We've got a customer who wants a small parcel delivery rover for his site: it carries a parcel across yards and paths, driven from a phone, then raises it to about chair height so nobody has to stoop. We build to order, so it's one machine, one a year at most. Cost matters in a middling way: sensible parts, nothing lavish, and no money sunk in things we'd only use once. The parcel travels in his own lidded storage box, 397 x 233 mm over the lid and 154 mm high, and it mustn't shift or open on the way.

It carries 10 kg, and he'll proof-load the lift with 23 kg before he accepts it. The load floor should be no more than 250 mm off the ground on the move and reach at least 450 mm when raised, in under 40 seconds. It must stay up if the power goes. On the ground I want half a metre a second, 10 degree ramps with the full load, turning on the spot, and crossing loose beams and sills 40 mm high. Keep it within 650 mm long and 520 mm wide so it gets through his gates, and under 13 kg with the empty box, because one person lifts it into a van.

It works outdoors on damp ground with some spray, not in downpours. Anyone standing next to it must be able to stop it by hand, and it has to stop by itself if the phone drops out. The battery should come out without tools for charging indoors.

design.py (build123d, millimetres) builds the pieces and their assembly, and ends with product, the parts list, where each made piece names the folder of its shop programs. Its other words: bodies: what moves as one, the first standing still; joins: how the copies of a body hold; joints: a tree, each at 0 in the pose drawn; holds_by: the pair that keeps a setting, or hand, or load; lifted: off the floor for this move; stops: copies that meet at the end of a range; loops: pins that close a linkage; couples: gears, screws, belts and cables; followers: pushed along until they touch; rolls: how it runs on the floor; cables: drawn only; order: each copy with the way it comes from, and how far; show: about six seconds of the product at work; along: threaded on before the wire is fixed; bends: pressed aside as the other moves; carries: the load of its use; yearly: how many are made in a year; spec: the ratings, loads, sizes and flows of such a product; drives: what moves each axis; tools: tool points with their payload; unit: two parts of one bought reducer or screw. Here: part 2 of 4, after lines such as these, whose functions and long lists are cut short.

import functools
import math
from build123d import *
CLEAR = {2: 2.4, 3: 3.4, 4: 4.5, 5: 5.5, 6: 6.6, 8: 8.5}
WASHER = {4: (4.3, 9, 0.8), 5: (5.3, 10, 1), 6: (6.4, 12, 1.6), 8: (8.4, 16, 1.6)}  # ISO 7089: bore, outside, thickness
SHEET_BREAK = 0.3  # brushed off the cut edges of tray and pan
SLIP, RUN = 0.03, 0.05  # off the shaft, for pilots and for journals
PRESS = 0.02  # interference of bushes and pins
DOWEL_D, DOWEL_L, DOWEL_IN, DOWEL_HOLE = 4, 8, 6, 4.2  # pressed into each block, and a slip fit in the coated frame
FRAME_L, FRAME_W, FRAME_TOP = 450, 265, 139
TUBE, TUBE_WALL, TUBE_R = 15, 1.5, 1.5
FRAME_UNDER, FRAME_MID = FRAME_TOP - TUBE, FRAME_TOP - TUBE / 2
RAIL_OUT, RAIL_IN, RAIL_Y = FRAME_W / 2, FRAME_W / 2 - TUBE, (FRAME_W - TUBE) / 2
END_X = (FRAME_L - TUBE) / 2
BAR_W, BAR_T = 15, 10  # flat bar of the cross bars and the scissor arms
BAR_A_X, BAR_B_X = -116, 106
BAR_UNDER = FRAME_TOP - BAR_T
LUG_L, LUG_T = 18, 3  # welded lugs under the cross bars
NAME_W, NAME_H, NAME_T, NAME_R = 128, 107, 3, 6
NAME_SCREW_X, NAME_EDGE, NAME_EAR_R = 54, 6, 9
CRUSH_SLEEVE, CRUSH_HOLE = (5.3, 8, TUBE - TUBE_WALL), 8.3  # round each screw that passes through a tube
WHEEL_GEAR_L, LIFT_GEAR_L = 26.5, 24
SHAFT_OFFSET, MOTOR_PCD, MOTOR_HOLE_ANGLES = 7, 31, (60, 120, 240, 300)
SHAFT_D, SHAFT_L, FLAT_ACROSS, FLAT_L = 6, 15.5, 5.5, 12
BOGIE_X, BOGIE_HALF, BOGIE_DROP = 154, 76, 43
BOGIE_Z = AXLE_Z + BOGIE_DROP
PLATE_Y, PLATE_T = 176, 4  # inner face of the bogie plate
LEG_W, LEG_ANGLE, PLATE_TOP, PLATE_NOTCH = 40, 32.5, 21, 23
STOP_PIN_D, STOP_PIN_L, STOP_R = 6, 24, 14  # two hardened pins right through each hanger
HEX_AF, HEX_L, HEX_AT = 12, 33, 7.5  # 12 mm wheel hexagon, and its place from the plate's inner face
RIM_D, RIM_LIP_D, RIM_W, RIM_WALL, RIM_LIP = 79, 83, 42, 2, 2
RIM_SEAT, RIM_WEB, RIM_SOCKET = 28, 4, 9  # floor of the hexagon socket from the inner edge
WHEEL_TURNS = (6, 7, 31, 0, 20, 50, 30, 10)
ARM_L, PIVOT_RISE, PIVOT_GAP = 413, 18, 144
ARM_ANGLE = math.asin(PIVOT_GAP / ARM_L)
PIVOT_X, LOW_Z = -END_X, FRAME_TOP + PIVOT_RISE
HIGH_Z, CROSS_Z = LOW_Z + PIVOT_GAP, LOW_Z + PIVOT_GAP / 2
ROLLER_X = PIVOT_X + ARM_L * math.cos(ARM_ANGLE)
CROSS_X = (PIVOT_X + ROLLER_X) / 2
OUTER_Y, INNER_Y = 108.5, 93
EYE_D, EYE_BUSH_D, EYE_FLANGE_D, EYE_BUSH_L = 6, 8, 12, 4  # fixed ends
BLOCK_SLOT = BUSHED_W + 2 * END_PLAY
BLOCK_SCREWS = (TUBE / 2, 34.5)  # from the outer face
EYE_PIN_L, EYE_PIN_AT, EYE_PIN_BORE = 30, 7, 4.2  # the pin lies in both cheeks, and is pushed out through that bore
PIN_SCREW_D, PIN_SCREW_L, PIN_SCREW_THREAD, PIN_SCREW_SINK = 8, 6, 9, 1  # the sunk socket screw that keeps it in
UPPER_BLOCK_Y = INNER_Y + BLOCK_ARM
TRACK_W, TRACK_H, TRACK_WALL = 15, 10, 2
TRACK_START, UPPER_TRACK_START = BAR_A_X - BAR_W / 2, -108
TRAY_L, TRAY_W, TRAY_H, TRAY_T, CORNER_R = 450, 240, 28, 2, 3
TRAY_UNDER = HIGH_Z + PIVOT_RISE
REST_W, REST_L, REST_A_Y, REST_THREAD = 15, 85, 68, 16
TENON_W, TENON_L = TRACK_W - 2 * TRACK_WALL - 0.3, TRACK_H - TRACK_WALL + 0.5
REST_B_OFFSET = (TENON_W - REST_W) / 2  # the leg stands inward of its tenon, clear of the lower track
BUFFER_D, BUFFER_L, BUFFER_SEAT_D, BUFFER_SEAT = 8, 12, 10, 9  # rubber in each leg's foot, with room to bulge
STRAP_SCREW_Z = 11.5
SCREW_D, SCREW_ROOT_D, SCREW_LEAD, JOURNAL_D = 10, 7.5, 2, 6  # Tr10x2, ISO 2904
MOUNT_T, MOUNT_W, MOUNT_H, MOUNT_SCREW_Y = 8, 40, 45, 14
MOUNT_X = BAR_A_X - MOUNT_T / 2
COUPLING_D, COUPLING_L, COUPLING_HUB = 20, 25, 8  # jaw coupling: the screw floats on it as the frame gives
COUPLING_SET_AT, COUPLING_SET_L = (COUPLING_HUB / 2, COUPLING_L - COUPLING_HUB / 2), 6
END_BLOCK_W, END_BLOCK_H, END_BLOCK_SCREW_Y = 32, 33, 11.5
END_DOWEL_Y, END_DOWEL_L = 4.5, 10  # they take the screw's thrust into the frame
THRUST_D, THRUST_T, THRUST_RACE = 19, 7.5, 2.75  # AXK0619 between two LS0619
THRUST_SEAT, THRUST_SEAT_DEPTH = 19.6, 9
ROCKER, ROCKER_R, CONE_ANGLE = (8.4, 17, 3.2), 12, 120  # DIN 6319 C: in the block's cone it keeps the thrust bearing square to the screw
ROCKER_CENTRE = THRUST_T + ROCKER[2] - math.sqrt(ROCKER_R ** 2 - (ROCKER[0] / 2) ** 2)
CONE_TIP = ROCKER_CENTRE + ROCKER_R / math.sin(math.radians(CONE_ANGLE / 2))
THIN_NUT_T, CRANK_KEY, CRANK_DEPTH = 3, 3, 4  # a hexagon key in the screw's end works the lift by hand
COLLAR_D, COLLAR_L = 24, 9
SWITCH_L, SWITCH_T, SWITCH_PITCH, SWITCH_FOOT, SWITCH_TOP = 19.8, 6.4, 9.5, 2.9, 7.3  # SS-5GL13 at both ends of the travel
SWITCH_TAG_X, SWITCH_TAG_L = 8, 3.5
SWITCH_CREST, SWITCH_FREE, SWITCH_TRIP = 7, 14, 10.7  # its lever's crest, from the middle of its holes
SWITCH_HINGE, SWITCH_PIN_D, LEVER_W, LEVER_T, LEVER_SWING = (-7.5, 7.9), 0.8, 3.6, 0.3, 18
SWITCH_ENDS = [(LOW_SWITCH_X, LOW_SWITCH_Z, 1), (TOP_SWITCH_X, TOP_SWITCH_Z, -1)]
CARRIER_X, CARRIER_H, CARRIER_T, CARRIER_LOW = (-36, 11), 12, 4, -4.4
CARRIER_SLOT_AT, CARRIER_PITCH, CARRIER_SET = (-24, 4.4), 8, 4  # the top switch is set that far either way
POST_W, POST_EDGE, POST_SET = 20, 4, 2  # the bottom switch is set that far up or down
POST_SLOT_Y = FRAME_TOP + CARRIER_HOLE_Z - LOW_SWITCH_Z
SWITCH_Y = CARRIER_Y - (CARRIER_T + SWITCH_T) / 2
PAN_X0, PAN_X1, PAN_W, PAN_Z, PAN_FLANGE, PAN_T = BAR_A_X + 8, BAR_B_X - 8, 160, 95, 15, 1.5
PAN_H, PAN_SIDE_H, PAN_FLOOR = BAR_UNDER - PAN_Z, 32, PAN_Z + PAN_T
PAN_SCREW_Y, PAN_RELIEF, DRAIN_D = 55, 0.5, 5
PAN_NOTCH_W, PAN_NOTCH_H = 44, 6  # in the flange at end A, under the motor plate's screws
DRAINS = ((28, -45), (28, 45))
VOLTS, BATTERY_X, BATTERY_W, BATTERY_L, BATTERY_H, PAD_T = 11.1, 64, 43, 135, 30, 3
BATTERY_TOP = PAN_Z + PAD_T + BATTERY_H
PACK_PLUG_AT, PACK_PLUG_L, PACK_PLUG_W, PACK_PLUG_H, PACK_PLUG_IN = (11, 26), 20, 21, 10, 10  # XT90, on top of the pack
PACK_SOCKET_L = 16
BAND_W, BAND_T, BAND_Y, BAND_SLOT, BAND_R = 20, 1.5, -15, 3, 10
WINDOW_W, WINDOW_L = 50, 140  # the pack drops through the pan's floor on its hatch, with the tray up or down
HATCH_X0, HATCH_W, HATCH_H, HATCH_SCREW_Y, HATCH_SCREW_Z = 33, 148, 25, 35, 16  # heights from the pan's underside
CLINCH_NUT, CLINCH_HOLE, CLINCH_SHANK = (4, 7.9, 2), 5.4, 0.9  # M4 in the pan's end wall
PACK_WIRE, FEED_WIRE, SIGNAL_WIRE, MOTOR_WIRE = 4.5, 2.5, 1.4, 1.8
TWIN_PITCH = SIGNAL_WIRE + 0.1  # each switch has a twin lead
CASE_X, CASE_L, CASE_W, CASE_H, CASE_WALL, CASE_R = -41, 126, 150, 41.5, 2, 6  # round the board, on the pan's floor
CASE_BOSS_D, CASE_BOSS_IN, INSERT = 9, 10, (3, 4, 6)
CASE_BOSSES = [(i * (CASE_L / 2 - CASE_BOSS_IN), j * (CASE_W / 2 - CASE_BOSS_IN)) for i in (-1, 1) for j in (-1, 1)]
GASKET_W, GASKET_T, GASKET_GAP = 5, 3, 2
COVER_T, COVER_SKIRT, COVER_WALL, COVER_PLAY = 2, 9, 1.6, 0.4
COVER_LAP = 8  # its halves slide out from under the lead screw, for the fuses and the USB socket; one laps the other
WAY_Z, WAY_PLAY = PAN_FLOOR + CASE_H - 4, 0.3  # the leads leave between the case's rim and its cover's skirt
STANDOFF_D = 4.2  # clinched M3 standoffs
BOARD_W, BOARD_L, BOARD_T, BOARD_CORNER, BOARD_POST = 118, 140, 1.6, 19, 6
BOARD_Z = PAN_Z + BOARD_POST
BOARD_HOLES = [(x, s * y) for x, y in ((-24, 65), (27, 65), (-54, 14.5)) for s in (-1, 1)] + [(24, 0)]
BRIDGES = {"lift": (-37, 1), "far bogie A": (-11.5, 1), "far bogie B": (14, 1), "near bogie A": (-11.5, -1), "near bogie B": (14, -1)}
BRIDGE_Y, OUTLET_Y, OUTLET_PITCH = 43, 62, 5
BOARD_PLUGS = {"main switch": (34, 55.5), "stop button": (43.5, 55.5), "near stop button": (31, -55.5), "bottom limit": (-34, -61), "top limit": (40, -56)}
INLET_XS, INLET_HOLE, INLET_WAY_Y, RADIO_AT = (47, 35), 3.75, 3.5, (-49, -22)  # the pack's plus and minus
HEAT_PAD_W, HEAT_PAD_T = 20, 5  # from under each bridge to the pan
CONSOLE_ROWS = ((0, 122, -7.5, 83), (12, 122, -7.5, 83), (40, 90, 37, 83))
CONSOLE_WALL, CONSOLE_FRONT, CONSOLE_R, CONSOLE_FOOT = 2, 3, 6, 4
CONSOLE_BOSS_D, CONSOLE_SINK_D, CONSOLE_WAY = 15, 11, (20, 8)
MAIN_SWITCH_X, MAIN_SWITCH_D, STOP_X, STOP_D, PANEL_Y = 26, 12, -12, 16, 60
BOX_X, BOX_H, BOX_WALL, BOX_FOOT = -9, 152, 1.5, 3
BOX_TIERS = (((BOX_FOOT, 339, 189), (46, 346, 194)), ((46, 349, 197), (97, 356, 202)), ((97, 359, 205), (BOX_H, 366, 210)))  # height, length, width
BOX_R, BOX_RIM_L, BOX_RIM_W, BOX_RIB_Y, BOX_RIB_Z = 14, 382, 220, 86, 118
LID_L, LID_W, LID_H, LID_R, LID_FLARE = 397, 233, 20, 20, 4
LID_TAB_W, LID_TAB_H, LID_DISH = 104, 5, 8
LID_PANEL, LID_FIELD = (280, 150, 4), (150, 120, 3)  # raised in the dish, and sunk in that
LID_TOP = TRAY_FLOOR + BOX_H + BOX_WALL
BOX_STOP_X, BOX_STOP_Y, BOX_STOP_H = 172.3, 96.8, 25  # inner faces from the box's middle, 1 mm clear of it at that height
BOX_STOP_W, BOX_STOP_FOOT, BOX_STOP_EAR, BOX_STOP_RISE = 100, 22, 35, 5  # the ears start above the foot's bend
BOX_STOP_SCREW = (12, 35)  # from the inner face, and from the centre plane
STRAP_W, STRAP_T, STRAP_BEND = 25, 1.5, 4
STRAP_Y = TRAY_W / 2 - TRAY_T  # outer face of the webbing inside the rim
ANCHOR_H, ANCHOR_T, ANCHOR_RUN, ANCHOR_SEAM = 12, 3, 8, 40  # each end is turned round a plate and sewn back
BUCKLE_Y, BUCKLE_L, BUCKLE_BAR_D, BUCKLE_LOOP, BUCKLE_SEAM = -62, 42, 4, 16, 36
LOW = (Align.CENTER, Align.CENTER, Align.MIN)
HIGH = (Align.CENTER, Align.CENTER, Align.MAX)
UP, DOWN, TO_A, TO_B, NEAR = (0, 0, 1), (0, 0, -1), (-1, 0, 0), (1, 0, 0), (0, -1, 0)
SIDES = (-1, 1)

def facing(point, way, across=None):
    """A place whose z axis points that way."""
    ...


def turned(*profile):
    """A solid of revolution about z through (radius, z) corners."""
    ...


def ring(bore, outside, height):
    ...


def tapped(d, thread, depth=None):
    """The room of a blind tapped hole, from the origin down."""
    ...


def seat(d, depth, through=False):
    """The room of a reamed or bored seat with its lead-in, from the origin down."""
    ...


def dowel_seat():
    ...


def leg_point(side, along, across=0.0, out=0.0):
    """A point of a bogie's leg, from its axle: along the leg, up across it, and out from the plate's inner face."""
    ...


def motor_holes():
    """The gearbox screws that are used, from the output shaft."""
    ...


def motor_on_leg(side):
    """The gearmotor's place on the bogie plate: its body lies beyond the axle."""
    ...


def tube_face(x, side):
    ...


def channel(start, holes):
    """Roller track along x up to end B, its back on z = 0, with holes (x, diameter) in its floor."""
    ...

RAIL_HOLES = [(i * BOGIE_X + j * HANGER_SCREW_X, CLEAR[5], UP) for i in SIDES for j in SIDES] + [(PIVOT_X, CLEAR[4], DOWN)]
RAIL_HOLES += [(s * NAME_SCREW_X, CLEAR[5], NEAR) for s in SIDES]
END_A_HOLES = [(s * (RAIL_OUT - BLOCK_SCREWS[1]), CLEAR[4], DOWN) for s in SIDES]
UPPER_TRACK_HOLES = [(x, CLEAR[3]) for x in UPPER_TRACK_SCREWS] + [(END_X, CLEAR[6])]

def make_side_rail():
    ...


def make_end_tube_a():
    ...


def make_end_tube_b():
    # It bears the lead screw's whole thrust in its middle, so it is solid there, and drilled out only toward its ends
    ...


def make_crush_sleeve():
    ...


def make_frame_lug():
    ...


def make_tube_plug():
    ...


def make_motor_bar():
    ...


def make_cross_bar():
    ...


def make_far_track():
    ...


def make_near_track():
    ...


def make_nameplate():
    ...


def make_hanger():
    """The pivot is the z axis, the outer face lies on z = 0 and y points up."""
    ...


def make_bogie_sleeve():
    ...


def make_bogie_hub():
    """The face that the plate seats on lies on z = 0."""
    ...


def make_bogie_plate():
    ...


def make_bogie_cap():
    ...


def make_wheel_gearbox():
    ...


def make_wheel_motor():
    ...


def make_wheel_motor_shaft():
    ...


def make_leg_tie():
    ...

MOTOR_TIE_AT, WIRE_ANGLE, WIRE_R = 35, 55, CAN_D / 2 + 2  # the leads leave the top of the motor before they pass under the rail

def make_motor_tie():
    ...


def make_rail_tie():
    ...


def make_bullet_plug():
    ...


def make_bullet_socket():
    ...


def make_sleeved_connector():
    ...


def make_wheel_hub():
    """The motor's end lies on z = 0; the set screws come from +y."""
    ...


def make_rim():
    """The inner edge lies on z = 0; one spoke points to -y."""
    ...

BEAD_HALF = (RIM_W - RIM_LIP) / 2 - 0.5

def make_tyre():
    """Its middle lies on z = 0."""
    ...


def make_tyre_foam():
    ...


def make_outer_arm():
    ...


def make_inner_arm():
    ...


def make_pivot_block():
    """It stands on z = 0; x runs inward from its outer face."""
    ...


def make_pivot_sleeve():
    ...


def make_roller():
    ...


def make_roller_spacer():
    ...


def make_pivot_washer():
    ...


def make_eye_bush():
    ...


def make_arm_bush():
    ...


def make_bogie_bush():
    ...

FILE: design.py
def make_stop_collar():
    """Slit collar on the lead screw's thread; its clamp screw is drawn with it."""
    r, at = COLLAR_D / 2, (COLLAR_D + SCREW_D) / 4
    with BuildPart() as part:
        add(turned((0, 0), (r - 0.5, 0), (r, 0.5), (r, COLLAR_L - 0.5), (r - 0.5, COLLAR_L), (0, COLLAR_L)))
        Hole(SCREW_D / 2)
        Box(r, 1.2, COLLAR_L, align=(Align.MIN, Align.CENTER, Align.MIN), mode=Mode.SUBTRACT)
        with Locations(facing((at, 4, COLLAR_L / 2), (0, 1, 0))):
            Cylinder(3, r, align=LOW, mode=Mode.SUBTRACT)
            add(cap_screw(3, 8))
    return part.part


def make_coupling():
    """Two hubs with two jaws each round a spider, drawn as one."""
    r = COUPLING_D / 2
    with BuildPart() as part:
        add(turned((0, 0), (r - 0.5, 0), (r, 0.5), (r, COUPLING_L - 0.5), (r - 0.5, COUPLING_L), (0, COUPLING_L)))
        Hole(SHAFT_D / 2)
        with BuildSketch(Plane.XY.offset(COUPLING_HUB)):
            with PolarLocations(r, 4, start_angle=45):
                Rectangle(1.5, 3)
        extrude(amount=COUPLING_L - 2 * COUPLING_HUB, mode=Mode.SUBTRACT)
        for z, turn in ((COUPLING_HUB, 0), (COUPLING_L - COUPLING_HUB - 1, 90)):
            with BuildSketch(Plane.XY.offset(z)):
                with PolarLocations(r, 2, start_angle=turn):
                    Rectangle(6.5, COUPLING_D)
            extrude(amount=1, mode=Mode.SUBTRACT)
        with Locations(*[facing((0, r, z), (0, 1, 0)) for z in COUPLING_SET_AT]):
            Hole(4 / 2, r)
    return part.part


MOUNT_THREAD, END_BLOCK_THREAD, MOUNT_BORE = 11.5, 8.5, 12.1


def make_motor_plate():
    """The shaft is the z axis, the gearbox seats on z = 0, and the foot lies toward +y."""
    with BuildPart() as part:
        with Locations((0, PIVOT_RISE - MOUNT_H / 2)):
            Box(MOUNT_W, MOUNT_H, MOUNT_T, align=LOW)
        with Locations((0, 0, MOUNT_T)):
            add(seat(MOUNT_BORE, MOUNT_T, through=True), mode=Mode.SUBTRACT)
        with Locations(*motor_holes()):
            Hole(CLEAR[3] / 2)
        with Locations(*[facing((s * MOUNT_SCREW_Y, PIVOT_RISE, MOUNT_T / 2), (0, 1, 0)) for s in SIDES]):
            add(tapped(4, MOUNT_THREAD), mode=Mode.SUBTRACT)
    return part.part


def make_bearing_block():
    """The lead screw is the z axis, the inner face lies on z = 0, and the foot lies toward +y."""
    with BuildPart() as part:
        with Locations((0, PIVOT_RISE - END_BLOCK_H / 2)):
            Box(END_BLOCK_W, END_BLOCK_H, TUBE, align=LOW)
        with Locations((0, 0, TUBE)):
            add(seat(EYE_BUSH_D, TUBE), mode=Mode.SUBTRACT)
        with Locations(facing((0, 0, 0), DOWN)):
            add(seat(THRUST_SEAT, THRUST_SEAT_DEPTH), mode=Mode.SUBTRACT)
        with Locations(facing((0, 0, THRUST_SEAT_DEPTH), DOWN)):
            CounterSinkHole(EYE_BUSH_D / 2, (CONE_TIP - THRUST_SEAT_DEPTH) * math.tan(math.radians(CONE_ANGLE / 2)), counter_sink_angle=CONE_ANGLE)
        with Locations(*[facing((s * END_DOWEL_Y, PIVOT_RISE, TUBE / 2), (0, 1, 0)) for s in SIDES]):
            add(dowel_seat(), mode=Mode.SUBTRACT)
        with Locations(*[facing((s * END_BLOCK_SCREW_Y, PIVOT_RISE, TUBE / 2), (0, 1, 0)) for s in SIDES]):
            add(tapped(5, END_BLOCK_THREAD), mode=Mode.SUBTRACT)
    return part.part


def make_thrust_shaft_ring():
    return ring(JOURNAL_D, THRUST_D, THRUST_T - THRUST_RACE)


def make_thrust_housing_ring():
    return ring(JOURNAL_D + 0.2, THRUST_D, THRUST_RACE)


def make_spherical_washer():
    """Its flat face lies on z = 0."""
    with BuildPart() as part:
        add(ring(*ROCKER))
        with Locations((0, 0, ROCKER_CENTRE - THRUST_T)):
            Sphere(ROCKER_R, mode=Mode.INTERSECT)
    return part.part


def make_switch_carrier():
    """The origin lies between the switch's two screws."""
    with BuildPart() as part:
        with Locations((CARRIER_X[0], CARRIER_LOW)):
            Box(CARRIER_X[1] - CARRIER_X[0], CARRIER_H, CARRIER_T, align=(Align.MIN, Align.MIN, Align.CENTER))
        with GridLocations(SWITCH_PITCH, 0, 2, 1):
            Hole(2 / 2)
        with BuildSketch():
            with Locations(CARRIER_SLOT_AT):
                SlotCenterToCenter(CARRIER_PITCH + 2 * CARRIER_SET, CLEAR[2])
        extrude(amount=CARRIER_T, both=True, mode=Mode.SUBTRACT)
    return part.part


POST_LOW = POST_SLOT_Y - POST_SET - POST_EDGE


def make_switch_post():
    """The origin lies between the switch's two screws."""
    with BuildPart() as part:
        with Locations((0, POST_LOW)):
            Box(POST_W, POST_EDGE - POST_LOW, CARRIER_T, align=(Align.CENTER, Align.MIN, Align.CENTER))
        with GridLocations(SWITCH_PITCH, 0, 2, 1):
            Hole(2 / 2)
        with BuildSketch():
            with Locations(*[(s * CARRIER_PITCH / 2, POST_SLOT_Y) for s in SIDES]):
                SlotCenterToCenter(2 * POST_SET, CLEAR[2], rotation=90)
        extrude(amount=CARRIER_T, both=True, mode=Mode.SUBTRACT)
    return part.part


LEVER_PIVOT = facing((SWITCH_HINGE[0], 0, SWITCH_HINGE[1]), (0, 1, 0))


def make_limit_switch():
    """The origin lies between its two holes."""
    with BuildPart() as part:
        with Locations((0, 0, -SWITCH_FOOT)):
            Box(SWITCH_L, SWITCH_T, SWITCH_FOOT + SWITCH_TOP, align=LOW)
            with GridLocations(SWITCH_TAG_X, 0, 3, 1):
                Box(0.5, 3.2, SWITCH_TAG_L, align=HIGH)
        with Locations((SWITCH_HINGE[0], 0, SWITCH_TOP)):
            Box(3, SWITCH_T, 1.3, align=LOW)
            Box(3, LEVER_W + 0.2, 1.3, align=LOW, mode=Mode.SUBTRACT)
        with Locations(LEVER_PIVOT):
            Hole((SWITCH_PIN_D + RUN) / 2)
        with Locations(*[facing((s * SWITCH_PITCH / 2, 0, 0), (0, 1, 0)) for s in SIDES]):
            Hole(2.35 / 2)
    return part.part


def make_limit_switch_lever():
    """At rest its heel lies on the switch's case."""
    heel, x, z = SWITCH_TOP + LEVER_T / 2, SWITCH_CREST, SWITCH_FREE
    with BuildPart() as part:
        extrude(Plane.XZ * folded(LEVER_T, (-SWITCH_L / 2, heel), (-9, heel), (x - 2, z - 2.2), (x, z + 0.3), (x + 1.6, z - 1.3), radius=0.8),
                amount=LEVER_W / 2, both=True)
        with Locations(LEVER_PIVOT):
            Cylinder(SWITCH_PIN_D / 2, SWITCH_T)
    return part.part


# ================================================================ tray
BOX_STOP_SCREWS = [(BOX_X + i * (BOX_STOP_X + BOX_STOP_SCREW[0]), j * BOX_STOP_SCREW[1]) for i in SIDES for j in SIDES]
TRAY_HOLES = ([(PIVOT_X, s * (UPPER_BLOCK_Y - y), CLEAR[4]) for s in SIDES for y in BLOCK_SCREWS]
              + [(PIVOT_X, s * INNER_Y, DOWEL_HOLE) for s in SIDES]
              + [(PIVOT_X, s * REST_A_Y, CLEAR[6]) for s in SIDES] + [(x, s * INNER_Y, d) for s in SIDES for x, d in UPPER_TRACK_HOLES]
              + [(x, y, CLEAR[4]) for x, y in BOX_STOP_SCREWS])


def folded(thickness, *corners, radius=None):
    """Section of a strip that is bent at the corners of its middle line, to an inner radius of one thickness unless given."""
    with BuildSketch() as section:
        with BuildLine():
            FilletPolyline(*corners, radius=(radius or thickness) + thickness / 2)
            offset(amount=thickness / 2, side=Side.BOTH, kind=Kind.ARC)
        make_face()
        for end, before in ((corners[0], corners[1]), (corners[-1], corners[-2])):
            with Locations(Pos(end) * Rot(0, 0, math.degrees(math.atan2(end[1] - before[1], end[0] - before[0])))):
                Rectangle(thickness, 1.2 * thickness, align=(Align.MIN, Align.CENTER), mode=Mode.SUBTRACT)
    return section.sketch


def cut_edges(sheet, thickness):
    """Where a sheet's two skins meet its cut faces, which have an edge across its thickness."""
    cut = sheet.faces().filter_by(lambda face: any(abs(edge.length - thickness) < 0.01 for edge in face.edges()))
    skins = set((sheet.faces() - cut).edges())
    return [edge for edge in cut.edges() if edge in skins]


def make_tray():
    y, t = (TRAY_W - TRAY_T) / 2, TRAY_T / 2
    with BuildPart() as part:
        extrude(Plane.YZ * folded(TRAY_T, (-y, TRAY_H), (-y, t), (y, t), (y, TRAY_H)), amount=TRAY_L / 2, both=True)
        fillet(part.edges().filter_by(Axis.Y).group_by(Axis.Z)[-1], CORNER_R)
        chamfer(cut_edges(part.part, TRAY_T), SHEET_BREAK)
        for x, y, d in TRAY_HOLES:
            with Locations((x, y, 0)):
                Hole(d / 2)
        with Locations(facing((0, 0, STRAP_SCREW_Z), (0, 1, 0))):
            Hole(CLEAR[5] / 2)
    return part.part


def make_box_stop():
    """It stands on z = 0. Its face toward the box lies on x = 0, and its ears point to -x, along the box's sides."""
    t, y = TRAY_T / 2, BOX_STOP_Y + TRAY_T / 2
    with BuildPart() as part:
        extrude(Plane.XZ * folded(TRAY_T, (BOX_STOP_FOOT, t), (t, t), (t, BOX_STOP_H)), amount=BOX_STOP_W / 2, both=True)
        extrude(Plane.XY.offset(BOX_STOP_RISE) * folded(TRAY_T, (-BOX_STOP_EAR, -y), (t, -y), (t, y), (-BOX_STOP_EAR, y)),
                amount=BOX_STOP_H - BOX_STOP_RISE, dir=UP)
        fillet(part.edges().filter_by(Axis.Y).group_by(Axis.X)[0] + part.edges().filter_by(Axis.Z).group_by(Axis.X)[-1], CORNER_R)
        with Locations(*[(BOX_STOP_SCREW[0], s * BOX_STOP_SCREW[1], TRAY_T) for s in SIDES]):
            Hole(CLEAR[4] / 2, TRAY_T)
    return part.part


def make_upper_track():
    return channel(UPPER_TRACK_START, UPPER_TRACK_HOLES)


def make_rest_leg_a():
    """It hangs from z = 0."""
    with BuildPart() as part:
        Box(REST_W, REST_W, REST_L, align=HIGH)
        add(tapped(6, REST_THREAD), mode=Mode.SUBTRACT)
        with Locations(facing((0, 0, -REST_L), DOWN)):
            add(seat(BUFFER_SEAT_D, BUFFER_SEAT), mode=Mode.SUBTRACT)
    return part.part


def make_rest_leg_b():
    """It hangs from z = 0; its tenon stands in the upper track."""
    with BuildPart() as part:
        with Locations((0, REST_B_OFFSET)):
            Box(REST_W, REST_W, REST_L - TRACK_WALL, align=HIGH)
        with Locations((0, -(TENON_W + REST_W) / 2)):
            Box(REST_W, REST_W, TENON_L, align=HIGH, mode=Mode.SUBTRACT)
        add(tapped(6, REST_THREAD), mode=Mode.SUBTRACT)
        with Locations(facing((0, REST_B_OFFSET, TRACK_WALL - REST_L), DOWN)):
            add(seat(BUFFER_SEAT_D, BUFFER_SEAT), mode=Mode.SUBTRACT)
    return part.part


def make_rest_buffer():
    with BuildPart() as part:
        Cylinder(BUFFER_D / 2, BUFFER_L, align=HIGH)
    return part.part


# ================================================================ pan and electrics
BOARD_POSTS = [(CASE_X + x, y) for x, y in BOARD_HOLES]
CASE_SCREWS = [(CASE_X + x, y) for x, y in CASE_BOSSES]
PAN_HOLES = [(*p, STANDOFF_D) for p in BOARD_POSTS] + [(*p, CLEAR[3]) for p in CASE_SCREWS] + [(*p, DRAIN_D) for p in DRAINS]
BAND_SLOTS = [(BATTERY_X + s * (BATTERY_W + BAND_T) / 2, BAND_Y) for s in SIDES]
PAN_SET_BACK = 2 * PAN_T + PAN_RELIEF  # the walls stop short of the corners, which drain


def make_pan():
    """Its underside lies on z = 0. The strip of the end walls and that of the side walls cross in the floor."""
    t, y = PAN_T / 2, (PAN_W - PAN_T) / 2
    with BuildPart() as sides:
        extrude(Plane.YZ.offset(PAN_X0 + PAN_SET_BACK) * folded(PAN_T, (-y, PAN_SIDE_H), (-y, t), (y, t), (y, PAN_SIDE_H)),
                amount=PAN_X1 - PAN_X0 - 2 * PAN_SET_BACK, dir=TO_B)
        fillet(sides.edges().filter_by(Axis.Y).group_by(Axis.Z)[-1], CORNER_R)
        chamfer(cut_edges(sides.part, PAN_T), SHEET_BREAK)
    with BuildPart() as part:
        extrude(Plane.XZ * folded(PAN_T, (PAN_X0 - PAN_FLANGE, PAN_H - t), (PAN_X0 + t, PAN_H - t), (PAN_X0 + t, t), (PAN_X1 - t, t),
                                  (PAN_X1 - t, PAN_H - t), (PAN_X1 + PAN_FLANGE, PAN_H - t)), amount=PAN_W / 2 - PAN_SET_BACK, both=True)
        ends = part.edges().filter_by(Axis.Z).group_by(Axis.X)
        fillet(ends[0] + ends[-1], CORNER_R)
        with Locations((PAN_X0, 0, PAN_H - PAN_NOTCH_H)):
            Box(2 * PAN_FLANGE, PAN_NOTCH_W, PAN_NOTCH_H, align=LOW, mode=Mode.SUBTRACT)
        chamfer(cut_edges(part.part, PAN_T), SHEET_BREAK)
        add(sides.part)
        with BuildSketch():
            with Locations((BATTERY_X, 0)):
                RectangleRounded(WINDOW_W, WINDOW_L, CORNER_R)
        extrude(amount=PAN_T, mode=Mode.SUBTRACT)
        chamfer(cut_edges(part.part, PAN_T), SHEET_BREAK)  # those of the window
        for x, y, d in PAN_HOLES:
            with Locations((x, y, PAN_T)):
                Hole(d / 2, PAN_T)
        with Locations(*[(x, s * PAN_SCREW_Y, PAN_H) for x in (BAR_A_X, BAR_B_X) for s in SIDES]):
            Hole(CLEAR[4] / 2, PAN_T)
        with Locations(*[facing((PAN_X1, s * HATCH_SCREW_Y, HATCH_SCREW_Z), TO_B) for s in SIDES]):
            Hole(CLINCH_HOLE / 2, PAN_T)
    return part.part


def make_battery_hatch():
    """Its underside lies on z = 0; its flange stands against the outside of the pan's end wall."""
    t, x = PAN_T / 2, PAN_X1 + PAN_T / 2
    with BuildPart() as part:
        extrude(Plane.XZ * folded(PAN_T, (HATCH_X0, t), (x, t), (x, PAN_T + HATCH_H)), amount=HATCH_W / 2, both=True)
        fillet(part.edges().filter_by(Axis.Z).group_by(Axis.X)[0] + part.edges().filter_by(Axis.X).group_by(Axis.Z)[-1], CORNER_R)
        with BuildSketch():
            with Locations(*BAND_SLOTS):
                SlotOverall(BAND_W + 2 * BAND_SLOT, BAND_SLOT, rotation=90)
        extrude(amount=PAN_T, mode=Mode.SUBTRACT)
        with Locations(*[facing((x, s * HATCH_SCREW_Y, PAN_T + HATCH_SCREW_Z), TO_B) for s in SIDES]):
            Hole(CLEAR[4] / 2)
    return part.part


def make_battery_pad():
    with BuildPart() as part:
        with BuildSketch():
            RectangleRounded(BATTERY_W - 3, BATTERY_L, CORNER_R)
        extrude(amount=PAD_T)
    return part.part


def make_battery():
    with BuildPart() as part:
        Box(BATTERY_W, BATTERY_L, BATTERY_H, align=LOW)
        fillet(part.edges().filter_by(Axis.Y), 6)
    return part.part


def plug_nose(grip=0.0):
    """The keyed nose of an XT90 plug, along x; the grip of its sprung contacts is drawn on the nose."""
    w, h = PACK_PLUG_W - 3 + 2 * grip, PACK_PLUG_H - 3 + 2 * grip
    with BuildPart() as part:
        with BuildSketch(Plane.YZ) as nose:
            with Locations((0, PACK_PLUG_H / 2)):
                Rectangle(w, h)
            chamfer(nose.vertices().group_by(Axis.X)[0], 2)
        extrude(amount=PACK_PLUG_IN)
    return part.part


def make_battery_socket():
    with BuildPart() as part:
        Box(PACK_SOCKET_L, PACK_PLUG_W, PACK_PLUG_H, align=(Align.MIN, Align.CENTER, Align.MIN))
        add(plug_nose(), mode=Mode.SUBTRACT)
    return part.part


def make_battery_plug():
    with BuildPart() as part:
        Box(PACK_PLUG_L, PACK_PLUG_W, PACK_PLUG_H, align=(Align.MAX, Align.CENTER, Align.MIN))
        add(plug_nose(PRESS))
    return part.part


def make_battery_band():
    """A loop round hatch, pad, pack and the pack's leads, from the hatch's underside."""
    high = PAN_T + PAD_T + BATTERY_H + PACK_WIRE + 0.2
    with BuildPart() as part:
        with BuildSketch(Plane.XZ) as loop:
            with Locations((0, high / 2)):
                Rectangle(BATTERY_W, high)
            fillet(loop.vertices().group_by(Axis.Y)[-1], BAND_R)
            inside = loop.sketch_local
            offset(amount=BAND_T)
            add(inside, mode=Mode.SUBTRACT)
        extrude(amount=BAND_W / 2, both=True)
    return part.part


def board_outline():
    with BuildSketch() as outline:
        Rectangle(BOARD_W, BOARD_L)
        chamfer(outline.vertices(), BOARD_CORNER)
    return outline.sketch


def make_controller_board():
    with BuildPart() as part:
        extrude(board_outline(), amount=BOARD_T)
        with Locations(*BOARD_HOLES):
            Hole(3.2 / 2)
        with Locations(*[(x, 0) for x in INLET_XS]):
            Hole(INLET_HOLE / 2)
    return part.part


RADIO_PINS, PIN_PITCH, RADIO_W, RADIO_L, RADIO_RISE = 6, 2.54, 16, 37, 2.5


def make_radio_module():
    """It lies along -y over the board, on a header whose middle is the origin, and on a foam foot."""
    with BuildPart() as part:
        Box(RADIO_PINS * PIN_PITCH, PIN_PITCH, RADIO_RISE, align=LOW)
        with Locations((0, -RADIO_L / 2)):
            Box(10, 5, RADIO_RISE, align=LOW)
        with Locations((0, PIN_PITCH / 2 - RADIO_L / 2, RADIO_RISE)):
            Box(RADIO_W, RADIO_L, BOARD_T, align=LOW)
            with Locations((0, -4, BOARD_T)):
                Box(13, 27, BOARD_T, align=LOW)
    return part.part


def make_heat_pad():
    with BuildPart() as part:
        Box(HEAT_PAD_W, HEAT_PAD_W, HEAT_PAD_T, align=LOW)
    return part.part


# Each lead's place in the case's wall, the way out, and its diameter
CASE_WAYS = ([((x + k * OUTLET_PITCH / 2, s * CASE_W / 2), (0, s, 0), FEED_WIRE) for x, s in BRIDGES.values() for k in SIDES]
             + [((x, math.copysign(CASE_W / 2, y)), (0, math.copysign(1, y), 0), TWIN_PITCH + SIGNAL_WIRE) for x, y in BOARD_PLUGS.values()]
             + [((CASE_L / 2, s * INLET_WAY_Y), TO_B, PACK_WIRE) for s in SIDES])


def lead_notches(way):
    """The room of all leads through case and cover, open toward that way."""
    with BuildPart() as part:
        for point, out, d in CASE_WAYS:
            with BuildSketch(Plane(origin=(*point, WAY_Z - PAN_FLOOR), z_dir=out, x_dir=way)):
                SlotCenterPoint((COVER_SKIRT / 2, 0), (0, 0), d + WAY_PLAY)
            extrude(amount=CASE_WALL + 1, both=True)
    return part.part


def case_outline(grow=0.0):
    with BuildSketch() as outline:
        RectangleRounded(CASE_L + 2 * grow, CASE_W + 2 * grow, CASE_R + grow)
    return outline.sketch


def make_case():
    """A wall round the board. Its bosses stand on the pan's floor, which is z = 0, and set the gasket's squeeze."""
    with BuildPart() as part:
        with BuildSketch(Plane.XY.offset(GASKET_GAP)):
            add(case_outline())
            add(case_outline(-CASE_WALL), mode=Mode.SUBTRACT)
            for x, y in CASE_BOSSES:
                with Locations(Pos(x, y) * Rot(0, 0, math.copysign(45 if x > 0 else 135, y))):
                    Rectangle(CASE_BOSS_IN + 1, 2 * CASE_WALL, align=(Align.MIN, Align.CENTER))
        extrude(amount=CASE_H - GASKET_GAP)
        with Locations(*CASE_BOSSES):
            Cylinder(CASE_BOSS_D / 2, CASE_H, align=LOW)
            Hole(INSERT[1] / 2)
        add(lead_notches(UP), mode=Mode.SUBTRACT)
    return part.part


def make_case_gasket():
    with BuildPart() as part:
        with BuildSketch():
            add(case_outline())
            add(case_outline(-GASKET_W), mode=Mode.SUBTRACT)
        extrude(amount=GASKET_T)
    return part.part


def cover_half(side):
    """From the pan's floor, like the case. Its skirt laps the wall, and lets the case breathe."""
    with BuildPart() as part:
        with BuildSketch(Plane.XY.offset(CASE_H - COVER_SKIRT)):
            add(case_outline(COVER_PLAY + COVER_WALL))
        extrude(amount=COVER_SKIRT + COVER_T)
        fillet(part.edges().group_by(Axis.Z)[-1], 1.5)
        extrude(Plane.XY.offset(CASE_H) * case_outline(COVER_PLAY), amount=-COVER_SKIRT, mode=Mode.SUBTRACT)
        add(lead_notches(DOWN), mode=Mode.SUBTRACT)
        with Locations((CASE_L / 2, 0, WAY_Z - PAN_FLOOR + (PACK_WIRE + WAY_PLAY) / 2)):
            Box(2 * COVER_SKIRT, 2 * INLET_WAY_Y, COVER_SKIRT, align=HIGH, mode=Mode.SUBTRACT)
        with Locations(*CASE_BOSSES):
            Hole(CLEAR[3] / 2)
        split(bisect_by=Plane(origin=(0, side * COVER_PLAY / 2, 0), z_dir=(0, side, 0)))
    return part.part


def make_near_cover():
    return cover_half(-1)


def make_far_cover():
    with BuildPart() as part:
        add(cover_half(1))
        with BuildSketch(Plane.YZ):
            with Locations((COVER_PLAY / 2, CASE_H + COVER_T)):
                Polygon((0, 0), (COVER_LAP, 0), (COVER_LAP / 2, COVER_T), (-COVER_LAP, COVER_T), (-COVER_LAP, COVER_PLAY), (0, COVER_PLAY), align=None)
        extrude(amount=CASE_L / 2 + COVER_PLAY, both=True)
    return part.part


# ================================================================ console
CONSOLE_D = CONSOLE_ROWS[-1][0]

def console_body(inset, heights):
    with BuildPart() as part:
        for z, (_, width, low, high) in zip(heights, CONSOLE_ROWS):
            with BuildSketch(Plane.XY.offset(z)):
                with Locations((0, (low + high) / 2)):
                    RectangleRounded(width - 2 * inset, high - low - 2 * inset, CONSOLE_R - inset)
        loft(ruled=True)
    return part.part


def console_with(*openings):
    """Its open back lies on z = 0, with the nameplate's two screws on the x axis; its leads leave downward."""
    heights, screws = [row[0] for row in CONSOLE_ROWS], [(s * NAME_SCREW_X, 0) for s in SIDES]
    with BuildPart() as hollow:
        add(console_body(CONSOLE_WALL, (0, heights[1] - CONSOLE_WALL, CONSOLE_D - CONSOLE_FRONT)))
        with Locations(*screws):
            Cylinder(CONSOLE_BOSS_D / 2, CONSOLE_D, align=LOW, mode=Mode.SUBTRACT)
            Box(CONSOLE_BOSS_D, CONSOLE_BOSS_D, CONSOLE_D, align=(Align.CENTER, Align.MAX, Align.MIN), mode=Mode.SUBTRACT)
    with BuildPart() as part:
        add(console_body(0, heights))
        add(hollow.part, mode=Mode.SUBTRACT)
        with Locations(*[(x, y, CONSOLE_D) for x, y in screws]):
            CounterBoreHole(CLEAR[5] / 2, CONSOLE_SINK_D / 2, CONSOLE_D - CONSOLE_FOOT)
        for x, d in openings:
            with Locations((x, PANEL_Y, CONSOLE_D)):
                Hole((d + WAY_PLAY) / 2, CONSOLE_FRONT)
        with Locations((0, CONSOLE_ROWS[0][2])):
            Box(CONSOLE_WAY[0], 2 * CONSOLE_WALL + 2, CONSOLE_WAY[1], align=LOW, mode=Mode.SUBTRACT)
    return part.part


def make_console():
    return console_with((MAIN_SWITCH_X, MAIN_SWITCH_D), (STOP_X, STOP_D))


def make_near_console():
    return console_with((STOP_X, STOP_D))


SWITCH_BACK, STOP_BACK = 24, 30  # behind the front
PANEL_BUSH, PANEL_NUT_T = 12, 2.5  # threaded length


def make_main_switch():
    """The console's front lies on z = 0."""
    r = MAIN_SWITCH_D / 2
    return turned((0, -SWITCH_BACK), (r - 0.7, -SWITCH_BACK), (r - 0.7, -PANEL_BUSH), (r, -PANEL_BUSH), (r, 0), (8, 0), (7.5, 1.5), (4.5, 1.5), (4.5, 3.5), (0, 4))


def panel_nut(bore, flats):
    with BuildPart() as part:
        with BuildSketch():
            RegularPolygon(flats / 2, 6, major_radius=False)
            Circle(bore / 2, mode=Mode.SUBTRACT)
        extrude(amount=PANEL_NUT_T)
    return part.part


def make_main_switch_nut():
    return panel_nut(MAIN_SWITCH_D, 14)


def make_stop_button():
    """The console's front lies on z = 0."""
    return turned((0, -STOP_BACK), (7.3, -STOP_BACK), (7.3, -PANEL_BUSH), (STOP_D / 2, -PANEL_BUSH), (STOP_D / 2, 0), (9.5, 0), (9.5, 4), (6, 4), (6, 9),
                  (15, 11), (15, 16), (11, 20), (0, 21))


def make_stop_button_nut():
    return panel_nut(STOP_D, 19)


# ================================================================ parcel box and strap
def tapered(low, high, radius, inset=0.0):
    """A round-cornered body between two rows (height, length, width)."""
    with BuildPart() as part:
        for z, length, width in (low, high):
            with BuildSketch(Plane.XY.offset(z)):
                RectangleRounded(length - 2 * inset, width - 2 * inset, radius - inset)
        loft(ruled=True)
    return part.part


def make_parcel_box():
    floor, top = BOX_TIERS[0][0], BOX_TIERS[-1][1]
    with BuildPart() as part:
        for low, high in BOX_TIERS:
            add(tapered(low, high, BOX_R))
        with BuildSketch(Plane.XY.offset(BOX_H)):
            RectangleRounded(BOX_RIM_L, BOX_RIM_W, BOX_R + 2)
        extrude(amount=-4)
        with Locations(*[(0, s * BOX_RIB_Y, BOX_RIB_Z) for s in SIDES]):
            Box(BOX_RIM_L - 2, 2.5, BOX_H - BOX_RIB_Z - 1, align=LOW)
        for low, high in BOX_TIERS:
            add(tapered((low[0] + BOX_WALL, *low[1:]), (high[0] + BOX_WALL, *high[1:]), BOX_R, BOX_WALL), mode=Mode.SUBTRACT)
        with BuildSketch():  # foot ring
            RectangleRounded(floor[1] - 16, floor[2] - 20, 8)
            RectangleRounded(floor[1] - 22, floor[2] - 26, 5, mode=Mode.SUBTRACT)
        extrude(amount=BOX_FOOT)
    return part.part


def make_parcel_lid():
    """Its top lies on z = 0."""
    deep, dish = LID_H + LID_TAB_H, (BOX_TIERS[-1][1][1] - 9, BOX_TIERS[-1][1][2] - 9)

    def skirt(z):
        grow = 2 * LID_FLARE * (-z - deep) / deep
        return z, LID_L + grow, LID_W + grow

    with BuildPart() as part:
        add(tapered(skirt(-deep), skirt(0), LID_R))
        fillet(part.edges().group_by(Axis.Z)[-1], 2.5)
        add(tapered(skirt(-deep), skirt(-BOX_WALL), LID_R, BOX_WALL), mode=Mode.SUBTRACT)
        with BuildSketch(Plane.XZ):
            with Locations((0, -LID_H)):
                Rectangle(LID_L + 10, 2 * LID_TAB_H, align=(Align.CENTER, Align.MAX))
                Polygon((-LID_TAB_W / 2 - 3, 0), (-LID_TAB_W / 2 + 3, -2 * LID_TAB_H), (LID_TAB_W / 2 - 3, -2 * LID_TAB_H), (LID_TAB_W / 2 + 3, 0),
                        align=None, mode=Mode.SUBTRACT)
        extrude(amount=LID_W, both=True, mode=Mode.SUBTRACT)
        add(tapered((-LID_DISH - BOX_WALL, dish[0] - 5, dish[1] - 5), (-1, dish[0] + 4, dish[1] + 4), BOX_R - 2))
        add(tapered((-LID_DISH, dish[0] - 8, dish[1] - 8), (0, *dish), BOX_R - 4), mode=Mode.SUBTRACT)
        length, width, high = LID_PANEL
        add(tapered((-LID_DISH, length + 6, width + 6), (high - LID_DISH, length, width), 8))
        add(tapered((-LID_DISH - BOX_WALL, length + 2, width + 2), (high - LID_DISH - BOX_WALL, length - 4, width - 4), 6), mode=Mode.SUBTRACT)
        (length, width, sunk), crown = LID_FIELD, high - LID_DISH
        add(tapered((crown - sunk - BOX_WALL, length - 1, width - 1), (crown - 0.5, length + 4, width + 4), 8))
        add(tapered((crown - sunk, length - 4, width - 4), (crown, length, width), 6), mode=Mode.SUBTRACT)
    return part.part


STRAP_RUN = LID_TOP + STRAP_T / 2  # middle of the webbing on the lid
BUCKLE_Z = LID_TOP + STRAP_T + BUCKLE_BAR_D / 2
ANCHOR_LOW, ANCHOR_Y = TRAY_UNDER + STRAP_SCREW_Z - ANCHOR_H / 2, STRAP_Y - ANCHOR_T - 2 * STRAP_T


def webbing(side, end):
    """Webbing from its loop round the anchor plate in the tray's rim up over the lid's edge to y = end."""
    y, t, deep = side * (STRAP_Y - STRAP_T / 2), STRAP_T, ANCHOR_T + 2 * STRAP_T
    seam = ANCHOR_H + ANCHOR_RUN
    with BuildPart() as part:
        extrude(Plane.YZ * folded(STRAP_T, (y, ANCHOR_LOW), (y, STRAP_RUN), (end, STRAP_RUN), radius=STRAP_BEND), amount=STRAP_W / 2, both=True)
        with BuildSketch(Plane(origin=(0, side * STRAP_Y, ANCHOR_LOW), x_dir=(0, -side, 0), z_dir=(-side, 0, 0))) as loop:
            Polygon((0, -t), (deep, -t), (deep, ANCHOR_H + 0.5), (2 * t, seam + 0.5), (2 * t, seam + ANCHOR_SEAM), (0, seam + ANCHOR_SEAM), align=None)
            fillet(loop.vertices().group_by(Axis.Y)[0], t)
            Polygon((t, 0), (deep - t, 0), (deep - t, ANCHOR_H), (t, seam), align=None, mode=Mode.SUBTRACT)
        extrude(amount=STRAP_W / 2, both=True)
        with Locations(facing((0, 0, TRAY_UNDER + STRAP_SCREW_Z), (0, 1, 0))):
            Hole(CLEAR[5] / 2)
    return part.part


def make_strap_anchor():
    with BuildPart() as part:
        with BuildSketch():
            RectangleRounded(STRAP_W + 2, ANCHOR_H, 1)
            Circle(CLEAR[5] / 2, mode=Mode.SUBTRACT)
        extrude(amount=ANCHOR_T)
    return part.part


def make_short_strap():
    """Its end is turned round the buckle's rear bar, and sewn back down to below the lid's edge."""
    r, y = BUCKLE_BAR_D / 2 + STRAP_T, -STRAP_Y - STRAP_T / 2
    with BuildPart() as part:
        add(webbing(-1, BUCKLE_Y))
        with BuildSketch(Plane.YZ):
            with Locations((BUCKLE_Y, BUCKLE_Z)):
                Circle(r)
                Polygon((0, r), (-BUCKLE_LOOP, 2 * STRAP_T - r), (-BUCKLE_LOOP, -r), (0, -r), align=None)
                Circle(BUCKLE_BAR_D / 2, mode=Mode.SUBTRACT)
            add(folded(STRAP_T, (y, LID_TOP - BUCKLE_SEAM), (y, STRAP_RUN + STRAP_T), (BUCKLE_Y - BUCKLE_LOOP / 2, STRAP_RUN + STRAP_T), radius=STRAP_BEND + STRAP_T))
        extrude(amount=STRAP_W / 2, both=True)
    return part.part


CAM_BAR_Y = BUCKLE_Y + BUCKLE_L - 10
TAIL = ((0, 0, 0), (18, 1.5, 6), (45, 4.5, 32), (85, 7, 56), (135, 8, 68))  # the free end: on from the buckle, up, twist


def make_long_strap():
    """It turns round the buckle's front bar under the cam, and its free end stands up behind."""
    r = BUCKLE_BAR_D / 2 + STRAP_T
    with BuildPart() as part:
        add(webbing(1, CAM_BAR_Y))
        with BuildSketch(Plane.YZ):
            with Locations((CAM_BAR_Y, BUCKLE_Z)):
                Circle(r)
                Circle(BUCKLE_BAR_D / 2, mode=Mode.SUBTRACT)
                Rectangle(r, 2 * r, align=(Align.MIN, Align.CENTER), mode=Mode.SUBTRACT)
        extrude(amount=STRAP_W / 2, both=True)
        for on, up, twist in TAIL:
            with BuildSketch(Plane.XZ.offset(-CAM_BAR_Y - on)):
                with Locations((0, BUCKLE_Z + r - STRAP_T / 2 + up)):
                    Rectangle(STRAP_W, STRAP_T, rotation=-twist)
        loft()
    return part.part


def make_buckle():
    """Cam buckle: the rear bar is the x axis."""
    inside, front, r = STRAP_W + 1, BUCKLE_L - 10, BUCKLE_BAR_D / 2
    with BuildPart() as part:
        with BuildSketch(*[Plane.YZ.offset(x) for x in (inside / 2, -inside / 2 - 2.5)]) as cheek:
            Polygon((-5, -3.5), (front + 5, -3.5), (front + 5, 4), (front - 2, 11), (front - 14, 11), (-5, 3), align=None)
            fillet(cheek.vertices(), 2)
        extrude(amount=2.5)
        with Locations((0, 0, 0), (0, front, 0), (0, front - 8, 7.5)):
            Cylinder(r, inside + 1, rotation=(0, 90, 0))
        with BuildSketch(Plane.YZ):
            Polygon((front, r + STRAP_T), (front - 4, 11), (6, 15), (5, 12.5), (front - 12, 6), (front - 4, r + STRAP_T), align=None)
        extrude(amount=STRAP_W / 2 - 1, both=True)
    return part.part


# ================================================================ standard parts
def key_socket(flats, top, depth):
    with BuildPart() as part:
        with BuildSketch(Plane.XY.offset(top)):
            RegularPolygon(flats / 2, 6, major_radius=False)
        extrude(amount=-depth)
    return part.part


def shank(d, length):
    c = min(0.12 * d, 0.6)
    return [(0, -length), (d / 2 - c, -length), (d / 2, c - length)]


@functools.cache
def button_screw(d, length):
    """ISO 7380."""
    head, high, key = {3: (5.7, 1.65, 2), 4: (7.6, 2.2, 2.5), 5: (9.5, 2.75, 3), 6: (10.5, 3.3, 4), 8: (14, 4.4, 5)}[d]
    with BuildPart() as part:
        with BuildSketch(Plane.XZ):
            with BuildLine():
                Polyline((0.66 * key, high), (0, high), *shank(d, length), (d / 2, 0), (head / 2, 0), (head / 2, 0.15 * high))
                RadiusArc((head / 2, 0.15 * high), (0.66 * key, high), -0.55 * head)
            make_face()
        revolve(axis=Axis.Z)
        add(key_socket(key, high, 0.6 * high), mode=Mode.SUBTRACT)
    return part.part


@functools.cache
def cap_screw(d, length):
    """ISO 4762."""
    head, key = {2: (3.8, 1.5), 3: (5.5, 2.5), 4: (7, 3), 5: (8.5, 4)}[d]
    with BuildPart() as part:
        add(turned(*shank(d, length), (d / 2, 0), (head / 2, 0), (head / 2, 0.9 * d), (head / 2 - 0.1 * d, d), (0, d)))
        add(key_socket(key, d, 0.55 * d), mode=Mode.SUBTRACT)
    return part.part


def sunk_screw(d, length):
    """ISO 10642."""
    with BuildPart() as part:
        add(turned(*shank(d, length), (d / 2, -0.62 * d), (1.12 * d, 0), (0, 0)))
        add(key_socket(2.5, 0, 1.8), mode=Mode.SUBTRACT)
    return part.part


def set_screw(d, length):
    """ISO 4026."""
    with BuildPart() as part:
        add(turned(*shank(d, length), (d / 2, 0), (0, 0)))
        add(key_socket(d / 2, 0, max(1.5, 0.3 * d)), mode=Mode.SUBTRACT)
    return part.part


THUMB_SCREW_L = 8


def make_hatch_screw():
    """DIN 464 M4; the knurl is left off."""
    return turned(*shank(4, THUMB_SCREW_L), (2, 0), (4, 0), (4, 6), (7.6, 6), (8, 6.4), (8, 9.1), (7.6, 9.5), (0, 9.5))


def make_hatch_nut():
    """Self-clinching, M4."""
    with BuildPart() as part:
        add(ring(*CLINCH_NUT))
        Cylinder(CLINCH_HOLE / 2, CLINCH_SHANK, align=HIGH)
        Hole(CLINCH_NUT[0] / 2)
    return part.part


def make_case_insert():
    """Heat-set, M3."""
    with BuildPart() as part:
        Cylinder(INSERT[1] / 2, INSERT[2], align=HIGH)
        Hole(INSERT[0] / 2)
    return part.part


def make_lead_screw_nut():
    """ISO 4035 M6."""
    with BuildPart() as part:
        with BuildSketch():
            RegularPolygon(10 / 2, 6, major_radius=False)
        extrude(amount=THIN_NUT_T)
        add(turned((0, 0), (5, 0), (5.8, 0.6), (5.8, THIN_NUT_T - 0.6), (5, THIN_NUT_T), (0, THIN_NUT_T)), mode=Mode.INTERSECT)
        Hole(JOURNAL_D / 2)
    return part.part


@functools.cache
def lock_nut(d):
    """ISO 10511."""
    flats, hexagon, high = {3: (5.5, 2.4, 4), 4: (7, 3.2, 5), 5: (8, 4.7, 6.2), 8: (13, 6.8, 9.2)}[d]
    with BuildPart() as part:
        with BuildSketch():
            RegularPolygon(flats / 2, 6, major_radius=False)
        extrude(amount=hexagon)
        with Locations((0, 0, hexagon)):
            Cone(0.47 * flats, 0.4 * flats, high - hexagon, align=LOW)
        Hole(d / 2)
    return part.part


def dowel(d, length):
    """ISO 2338 and ISO 8734."""
    r, c = d / 2, d / 10
    return turned((0, 0), (r - c, 0), (r, c), (r, length - c), (r - c, length), (0, length))


# ================================================================ places
def side_place(x, y, z, side):
    """A place y from the centre plane on that side, whose z axis points outward and whose y axis points up."""
    return facing((x, side * y, z), (0, side, 0), (-side, 0, 0))


def inward(x, y, z, side):
    return facing((x, side * y, z), (0, -side, 0), (side, 0, 0))


def top(x, y, z):
    return Pos(x, y, z)


def under(x, y, z):
    return facing((x, y, z), DOWN, TO_B)


def on_screw(x, way=TO_B):
    """A place on the lead screw's axis, whose y axis points down."""
    return facing((x, 0, LOW_Z), way, (0, -way[0], 0))


CORNERS = [(end, side) for side in SIDES for end in SIDES]  # near A, near B, far A, far B
RAILS = [Pos(0, s * RAIL_Y, FRAME_MID) for s in SIDES]
END_TUBES = [Location((s * END_X, 0, FRAME_MID), (0, 0, 90)) for s in SIDES]
CRUSH_PLACES = [(place * tube_face(x, side), side) for place, holes in zip(RAILS + END_TUBES[:1], (RAIL_HOLES, RAIL_HOLES, END_A_HOLES))
                for x, d, side in holes]
BOGIES = [side_place(end * BOGIE_X, PLATE_Y, BOGIE_Z, side) for end, side in CORNERS]
HANGERS = [side_place(end * BOGIE_X, RAIL_OUT, BOGIE_Z, side) for end, side in CORNERS]
LEGS = [(bogie, side) for bogie in BOGIES for side in SIDES]
MOTORS = [bogie * motor_on_leg(side) for bogie, side in LEGS]
AXLES = [bogie * Pos(leg_point(side, 0)) * Rot(0, 0, turn) for (bogie, side), turn in zip(LEGS, WHEEL_TURNS)]
RIM_AT = HEX_AT + HEX_L - RIM_SEAT
TYRE_AT = RIM_AT + RIM_W - RIM_LIP - BEAD_HALF
ARM_WAY = (math.cos(ARM_ANGLE), 0, math.sin(ARM_ANGLE))
LIFT_MOTOR = on_screw(MOUNT_X)
MOTOR_TIES = [bogie * Pos(leg_point(side, SHAFT_OFFSET, 0, -WHEEL_GEAR_L - MOTOR_TIE_AT)) * Rot(0, 0, -side * (LEG_ANGLE + WIRE_ANGLE)) for bogie, side in LEGS]
MOTOR_TIES += [LIFT_MOTOR * Pos(0, -SHAFT_OFFSET, -LIFT_GEAR_L - MOTOR_TIE_AT) * Rot(0, 0, 90)]
SWITCHES = [Pos(x, -SWITCH_Y, z) * Rot(0, 0, 90 - 90 * way) for x, z, way in SWITCH_ENDS]
RED_JOINT = facing((6, 25, -7), (0.5, 0.65, -0.55))  # bullet connectors above a bogie
BLACK_JOINT = facing((-3, 24, -6), (0.3, 0.75, -0.55))
PACK_PLUG = Pos(BATTERY_X, 0, BATTERY_TOP) * Pos(PACK_PLUG_AT) * Rot(0, 0, -90)
BOARD_TOP = Pos(CASE_X, 0, BOARD_Z + BOARD_T)
CONSOLE, NEAR_CONSOLE = [side_place(0, RAIL_OUT + NAME_T, FRAME_MID, s) for s in (1, -1)]
NEAR_STOP = NEAR_CONSOLE * Pos(STOP_X, PANEL_Y, CONSOLE_D)
MAIN_SWITCH, STOP_BUTTON = [CONSOLE * Pos(x, PANEL_Y, CONSOLE_D) for x in (MAIN_SWITCH_X, STOP_X)]
PIVOT_BLOCKS = [facing((PIVOT_X, s * y, z), way, (0, -s, 0)) for y, z, way in ((RAIL_OUT, FRAME_TOP, UP), (UPPER_BLOCK_Y, TRAY_UNDER, DOWN)) for s in SIDES]
FEET = [(x, s * y) for x, y in ((PIVOT_X, REST_A_Y), (END_X, INNER_Y + REST_B_OFFSET)) for s in SIDES]
OUTER_FACE, INNER_FACE = OUTER_Y + BAR_T / 2, INNER_Y + BAR_T / 2
UPPER_ROLLER_END = INNER_Y - BLOCK_SLOT / 2


if __name__ == "__main__":
    b = button_screw
    washer = {d: ring(*sizes) for d, sizes in WASHER.items()}
    pivot_washer, crush_sleeve, strap_anchor, rest_buffer = make_pivot_washer(), make_crush_sleeve(), make_strap_anchor(), make_rest_buffer()
    box_stop, stop_button, stop_button_nut = make_box_stop(), make_stop_button(), make_stop_button_nut()
    (side_rail, frame_lug, tube_plug, nameplate, hanger, stop_pin, bogie_sleeve, bogie_hub, bogie_bush, bogie_plate, bogie_cap) = (
        make_side_rail(), make_frame_lug(), make_tube_plug(), make_nameplate(), make_hanger(), dowel(STOP_PIN_D, STOP_PIN_L), make_bogie_sleeve(),
        make_bogie_hub(), make_bogie_bush(), make_bogie_plate(), make_bogie_cap())
    (wheel_gearbox, wheel_motor, wheel_shaft, wheel_hub, rim, tyre, tyre_foam, leg_tie, rail_tie) = (
        make_wheel_gearbox(), make_wheel_motor(), make_wheel_motor_shaft(), make_wheel_hub(), make_rim(), make_tyre(), make_tyre_foam(),
        make_leg_tie(), make_rail_tie())
    (outer_arm, inner_arm, pivot_block, pivot_pin, eye_bush, arm_bush, pivot_sleeve, roller, roller_spacer) = (
        make_outer_arm(), make_inner_arm(), make_pivot_block(), dowel(EYE_D, EYE_PIN_L), make_eye_bush(), make_arm_bush(), make_pivot_sleeve(),
        make_roller(), make_roller_spacer())
    (upper_track, rest_leg_a, rest_leg_b, heat_pad, limit_switch, limit_lever, bullet_plug, bullet_socket, sleeved_connector) = (
        make_upper_track(), make_rest_leg_a(), make_rest_leg_b(), make_heat_pad(), make_limit_switch(), make_limit_switch_lever(),
        make_bullet_plug(), make_bullet_socket(), make_sleeved_connector())
    motor_tie, hatch_screw, hatch_nut, lead_screw_nut = make_motor_tie(), make_hatch_screw(), make_hatch_nut(), make_lead_screw_nut()
    block_dowel, end_dowel, pin_screw = dowel(DOWEL_D, DOWEL_L), dowel(DOWEL_D, END_DOWEL_L), set_screw(PIN_SCREW_D, PIN_SCREW_L)
    hub_set_screw, coupling_set_screw, sunk = set_screw(4, 4), set_screw(4, COUPLING_SET_L), sunk_screw(4, 20)
    board_post, insert = ring(3, STANDOFF_D, BOARD_POST), make_case_insert()
    flat = FLAT_ACROSS - SHAFT_D / 2
    fixed_pivots = [(LOW_Z, OUTER_Y, s) for s in SIDES] + [(HIGH_Z, INNER_Y, s) for s in SIDES]
    bushed_pins = [(CROSS_X, CROSS_Z, OUTER_Y, s) for s in SIDES] + [(ROLLER_X, LOW_Z, INNER_Y, s) for s in SIDES]
    lug_bolts = [(x, s * OUTER_Y) for x in (BAR_A_X, BAR_B_X) for s in SIDES]

    assembly = Compound(children=[
        # frame
        *[place * side_rail for place in RAILS],  # Side rail
        END_TUBES[0] * make_end_tube_a(),  # End tube A-1
        END_TUBES[1] * make_end_tube_b(),  # End tube B-1
        *[place * Pos(0, 0, -CRUSH_SLEEVE[2]) * crush_sleeve for place, side in CRUSH_PLACES],  # Crush sleeve
        *[Pos(x, y, BAR_UNDER - LUG_T) * frame_lug for x, y in lug_bolts],  # Frame lug
        *[facing((FRAME_L / 2, s * RAIL_Y, FRAME_MID), TO_B, UP) * tube_plug for s in SIDES],  # Tube plug
        Pos(BAR_A_X, 0, BAR_UNDER) * make_motor_bar(),  # Motor bar-1
        Pos(BAR_B_X, 0, BAR_UNDER) * make_cross_bar(),  # Cross bar-1
        *[top(BAR_B_X, s * OUTER_Y, FRAME_TOP) * sunk for s in SIDES],  # Cross bar bolt
        Pos(0, -OUTER_Y, FRAME_TOP) * make_near_track(),  # Near track-1
        Pos(0, OUTER_Y, FRAME_TOP) * make_far_track(),  # Far track-1
        *[top(BAR_A_X, s * OUTER_Y, FRAME_TOP + TRACK_WALL) * b(4, 22) for s in SIDES],  # Track bolt A
        *[top(END_X, s * OUTER_Y, FRAME_TOP + TRACK_WALL) * b(4, 25) for s in SIDES],  # Track bolt B
        *[under(x, y, BAR_UNDER - LUG_T) * lock_nut(4) for x, y in lug_bolts],  # Frame nut
        *[under(END_X, s * OUTER_Y, FRAME_UNDER) * lock_nut(4) for s in SIDES],  # Frame nut
        *[place * limit_switch for place in SWITCHES],  # Limit switch
        *[place * limit_lever for place in SWITCHES],  # Limit switch lever
        *[inward(x + s * SWITCH_PITCH / 2, SWITCH_Y - SWITCH_T / 2, z, -1) * cap_screw(2, 10) for x, z, way in SWITCH_ENDS for s in SIDES],  # Limit switch screw
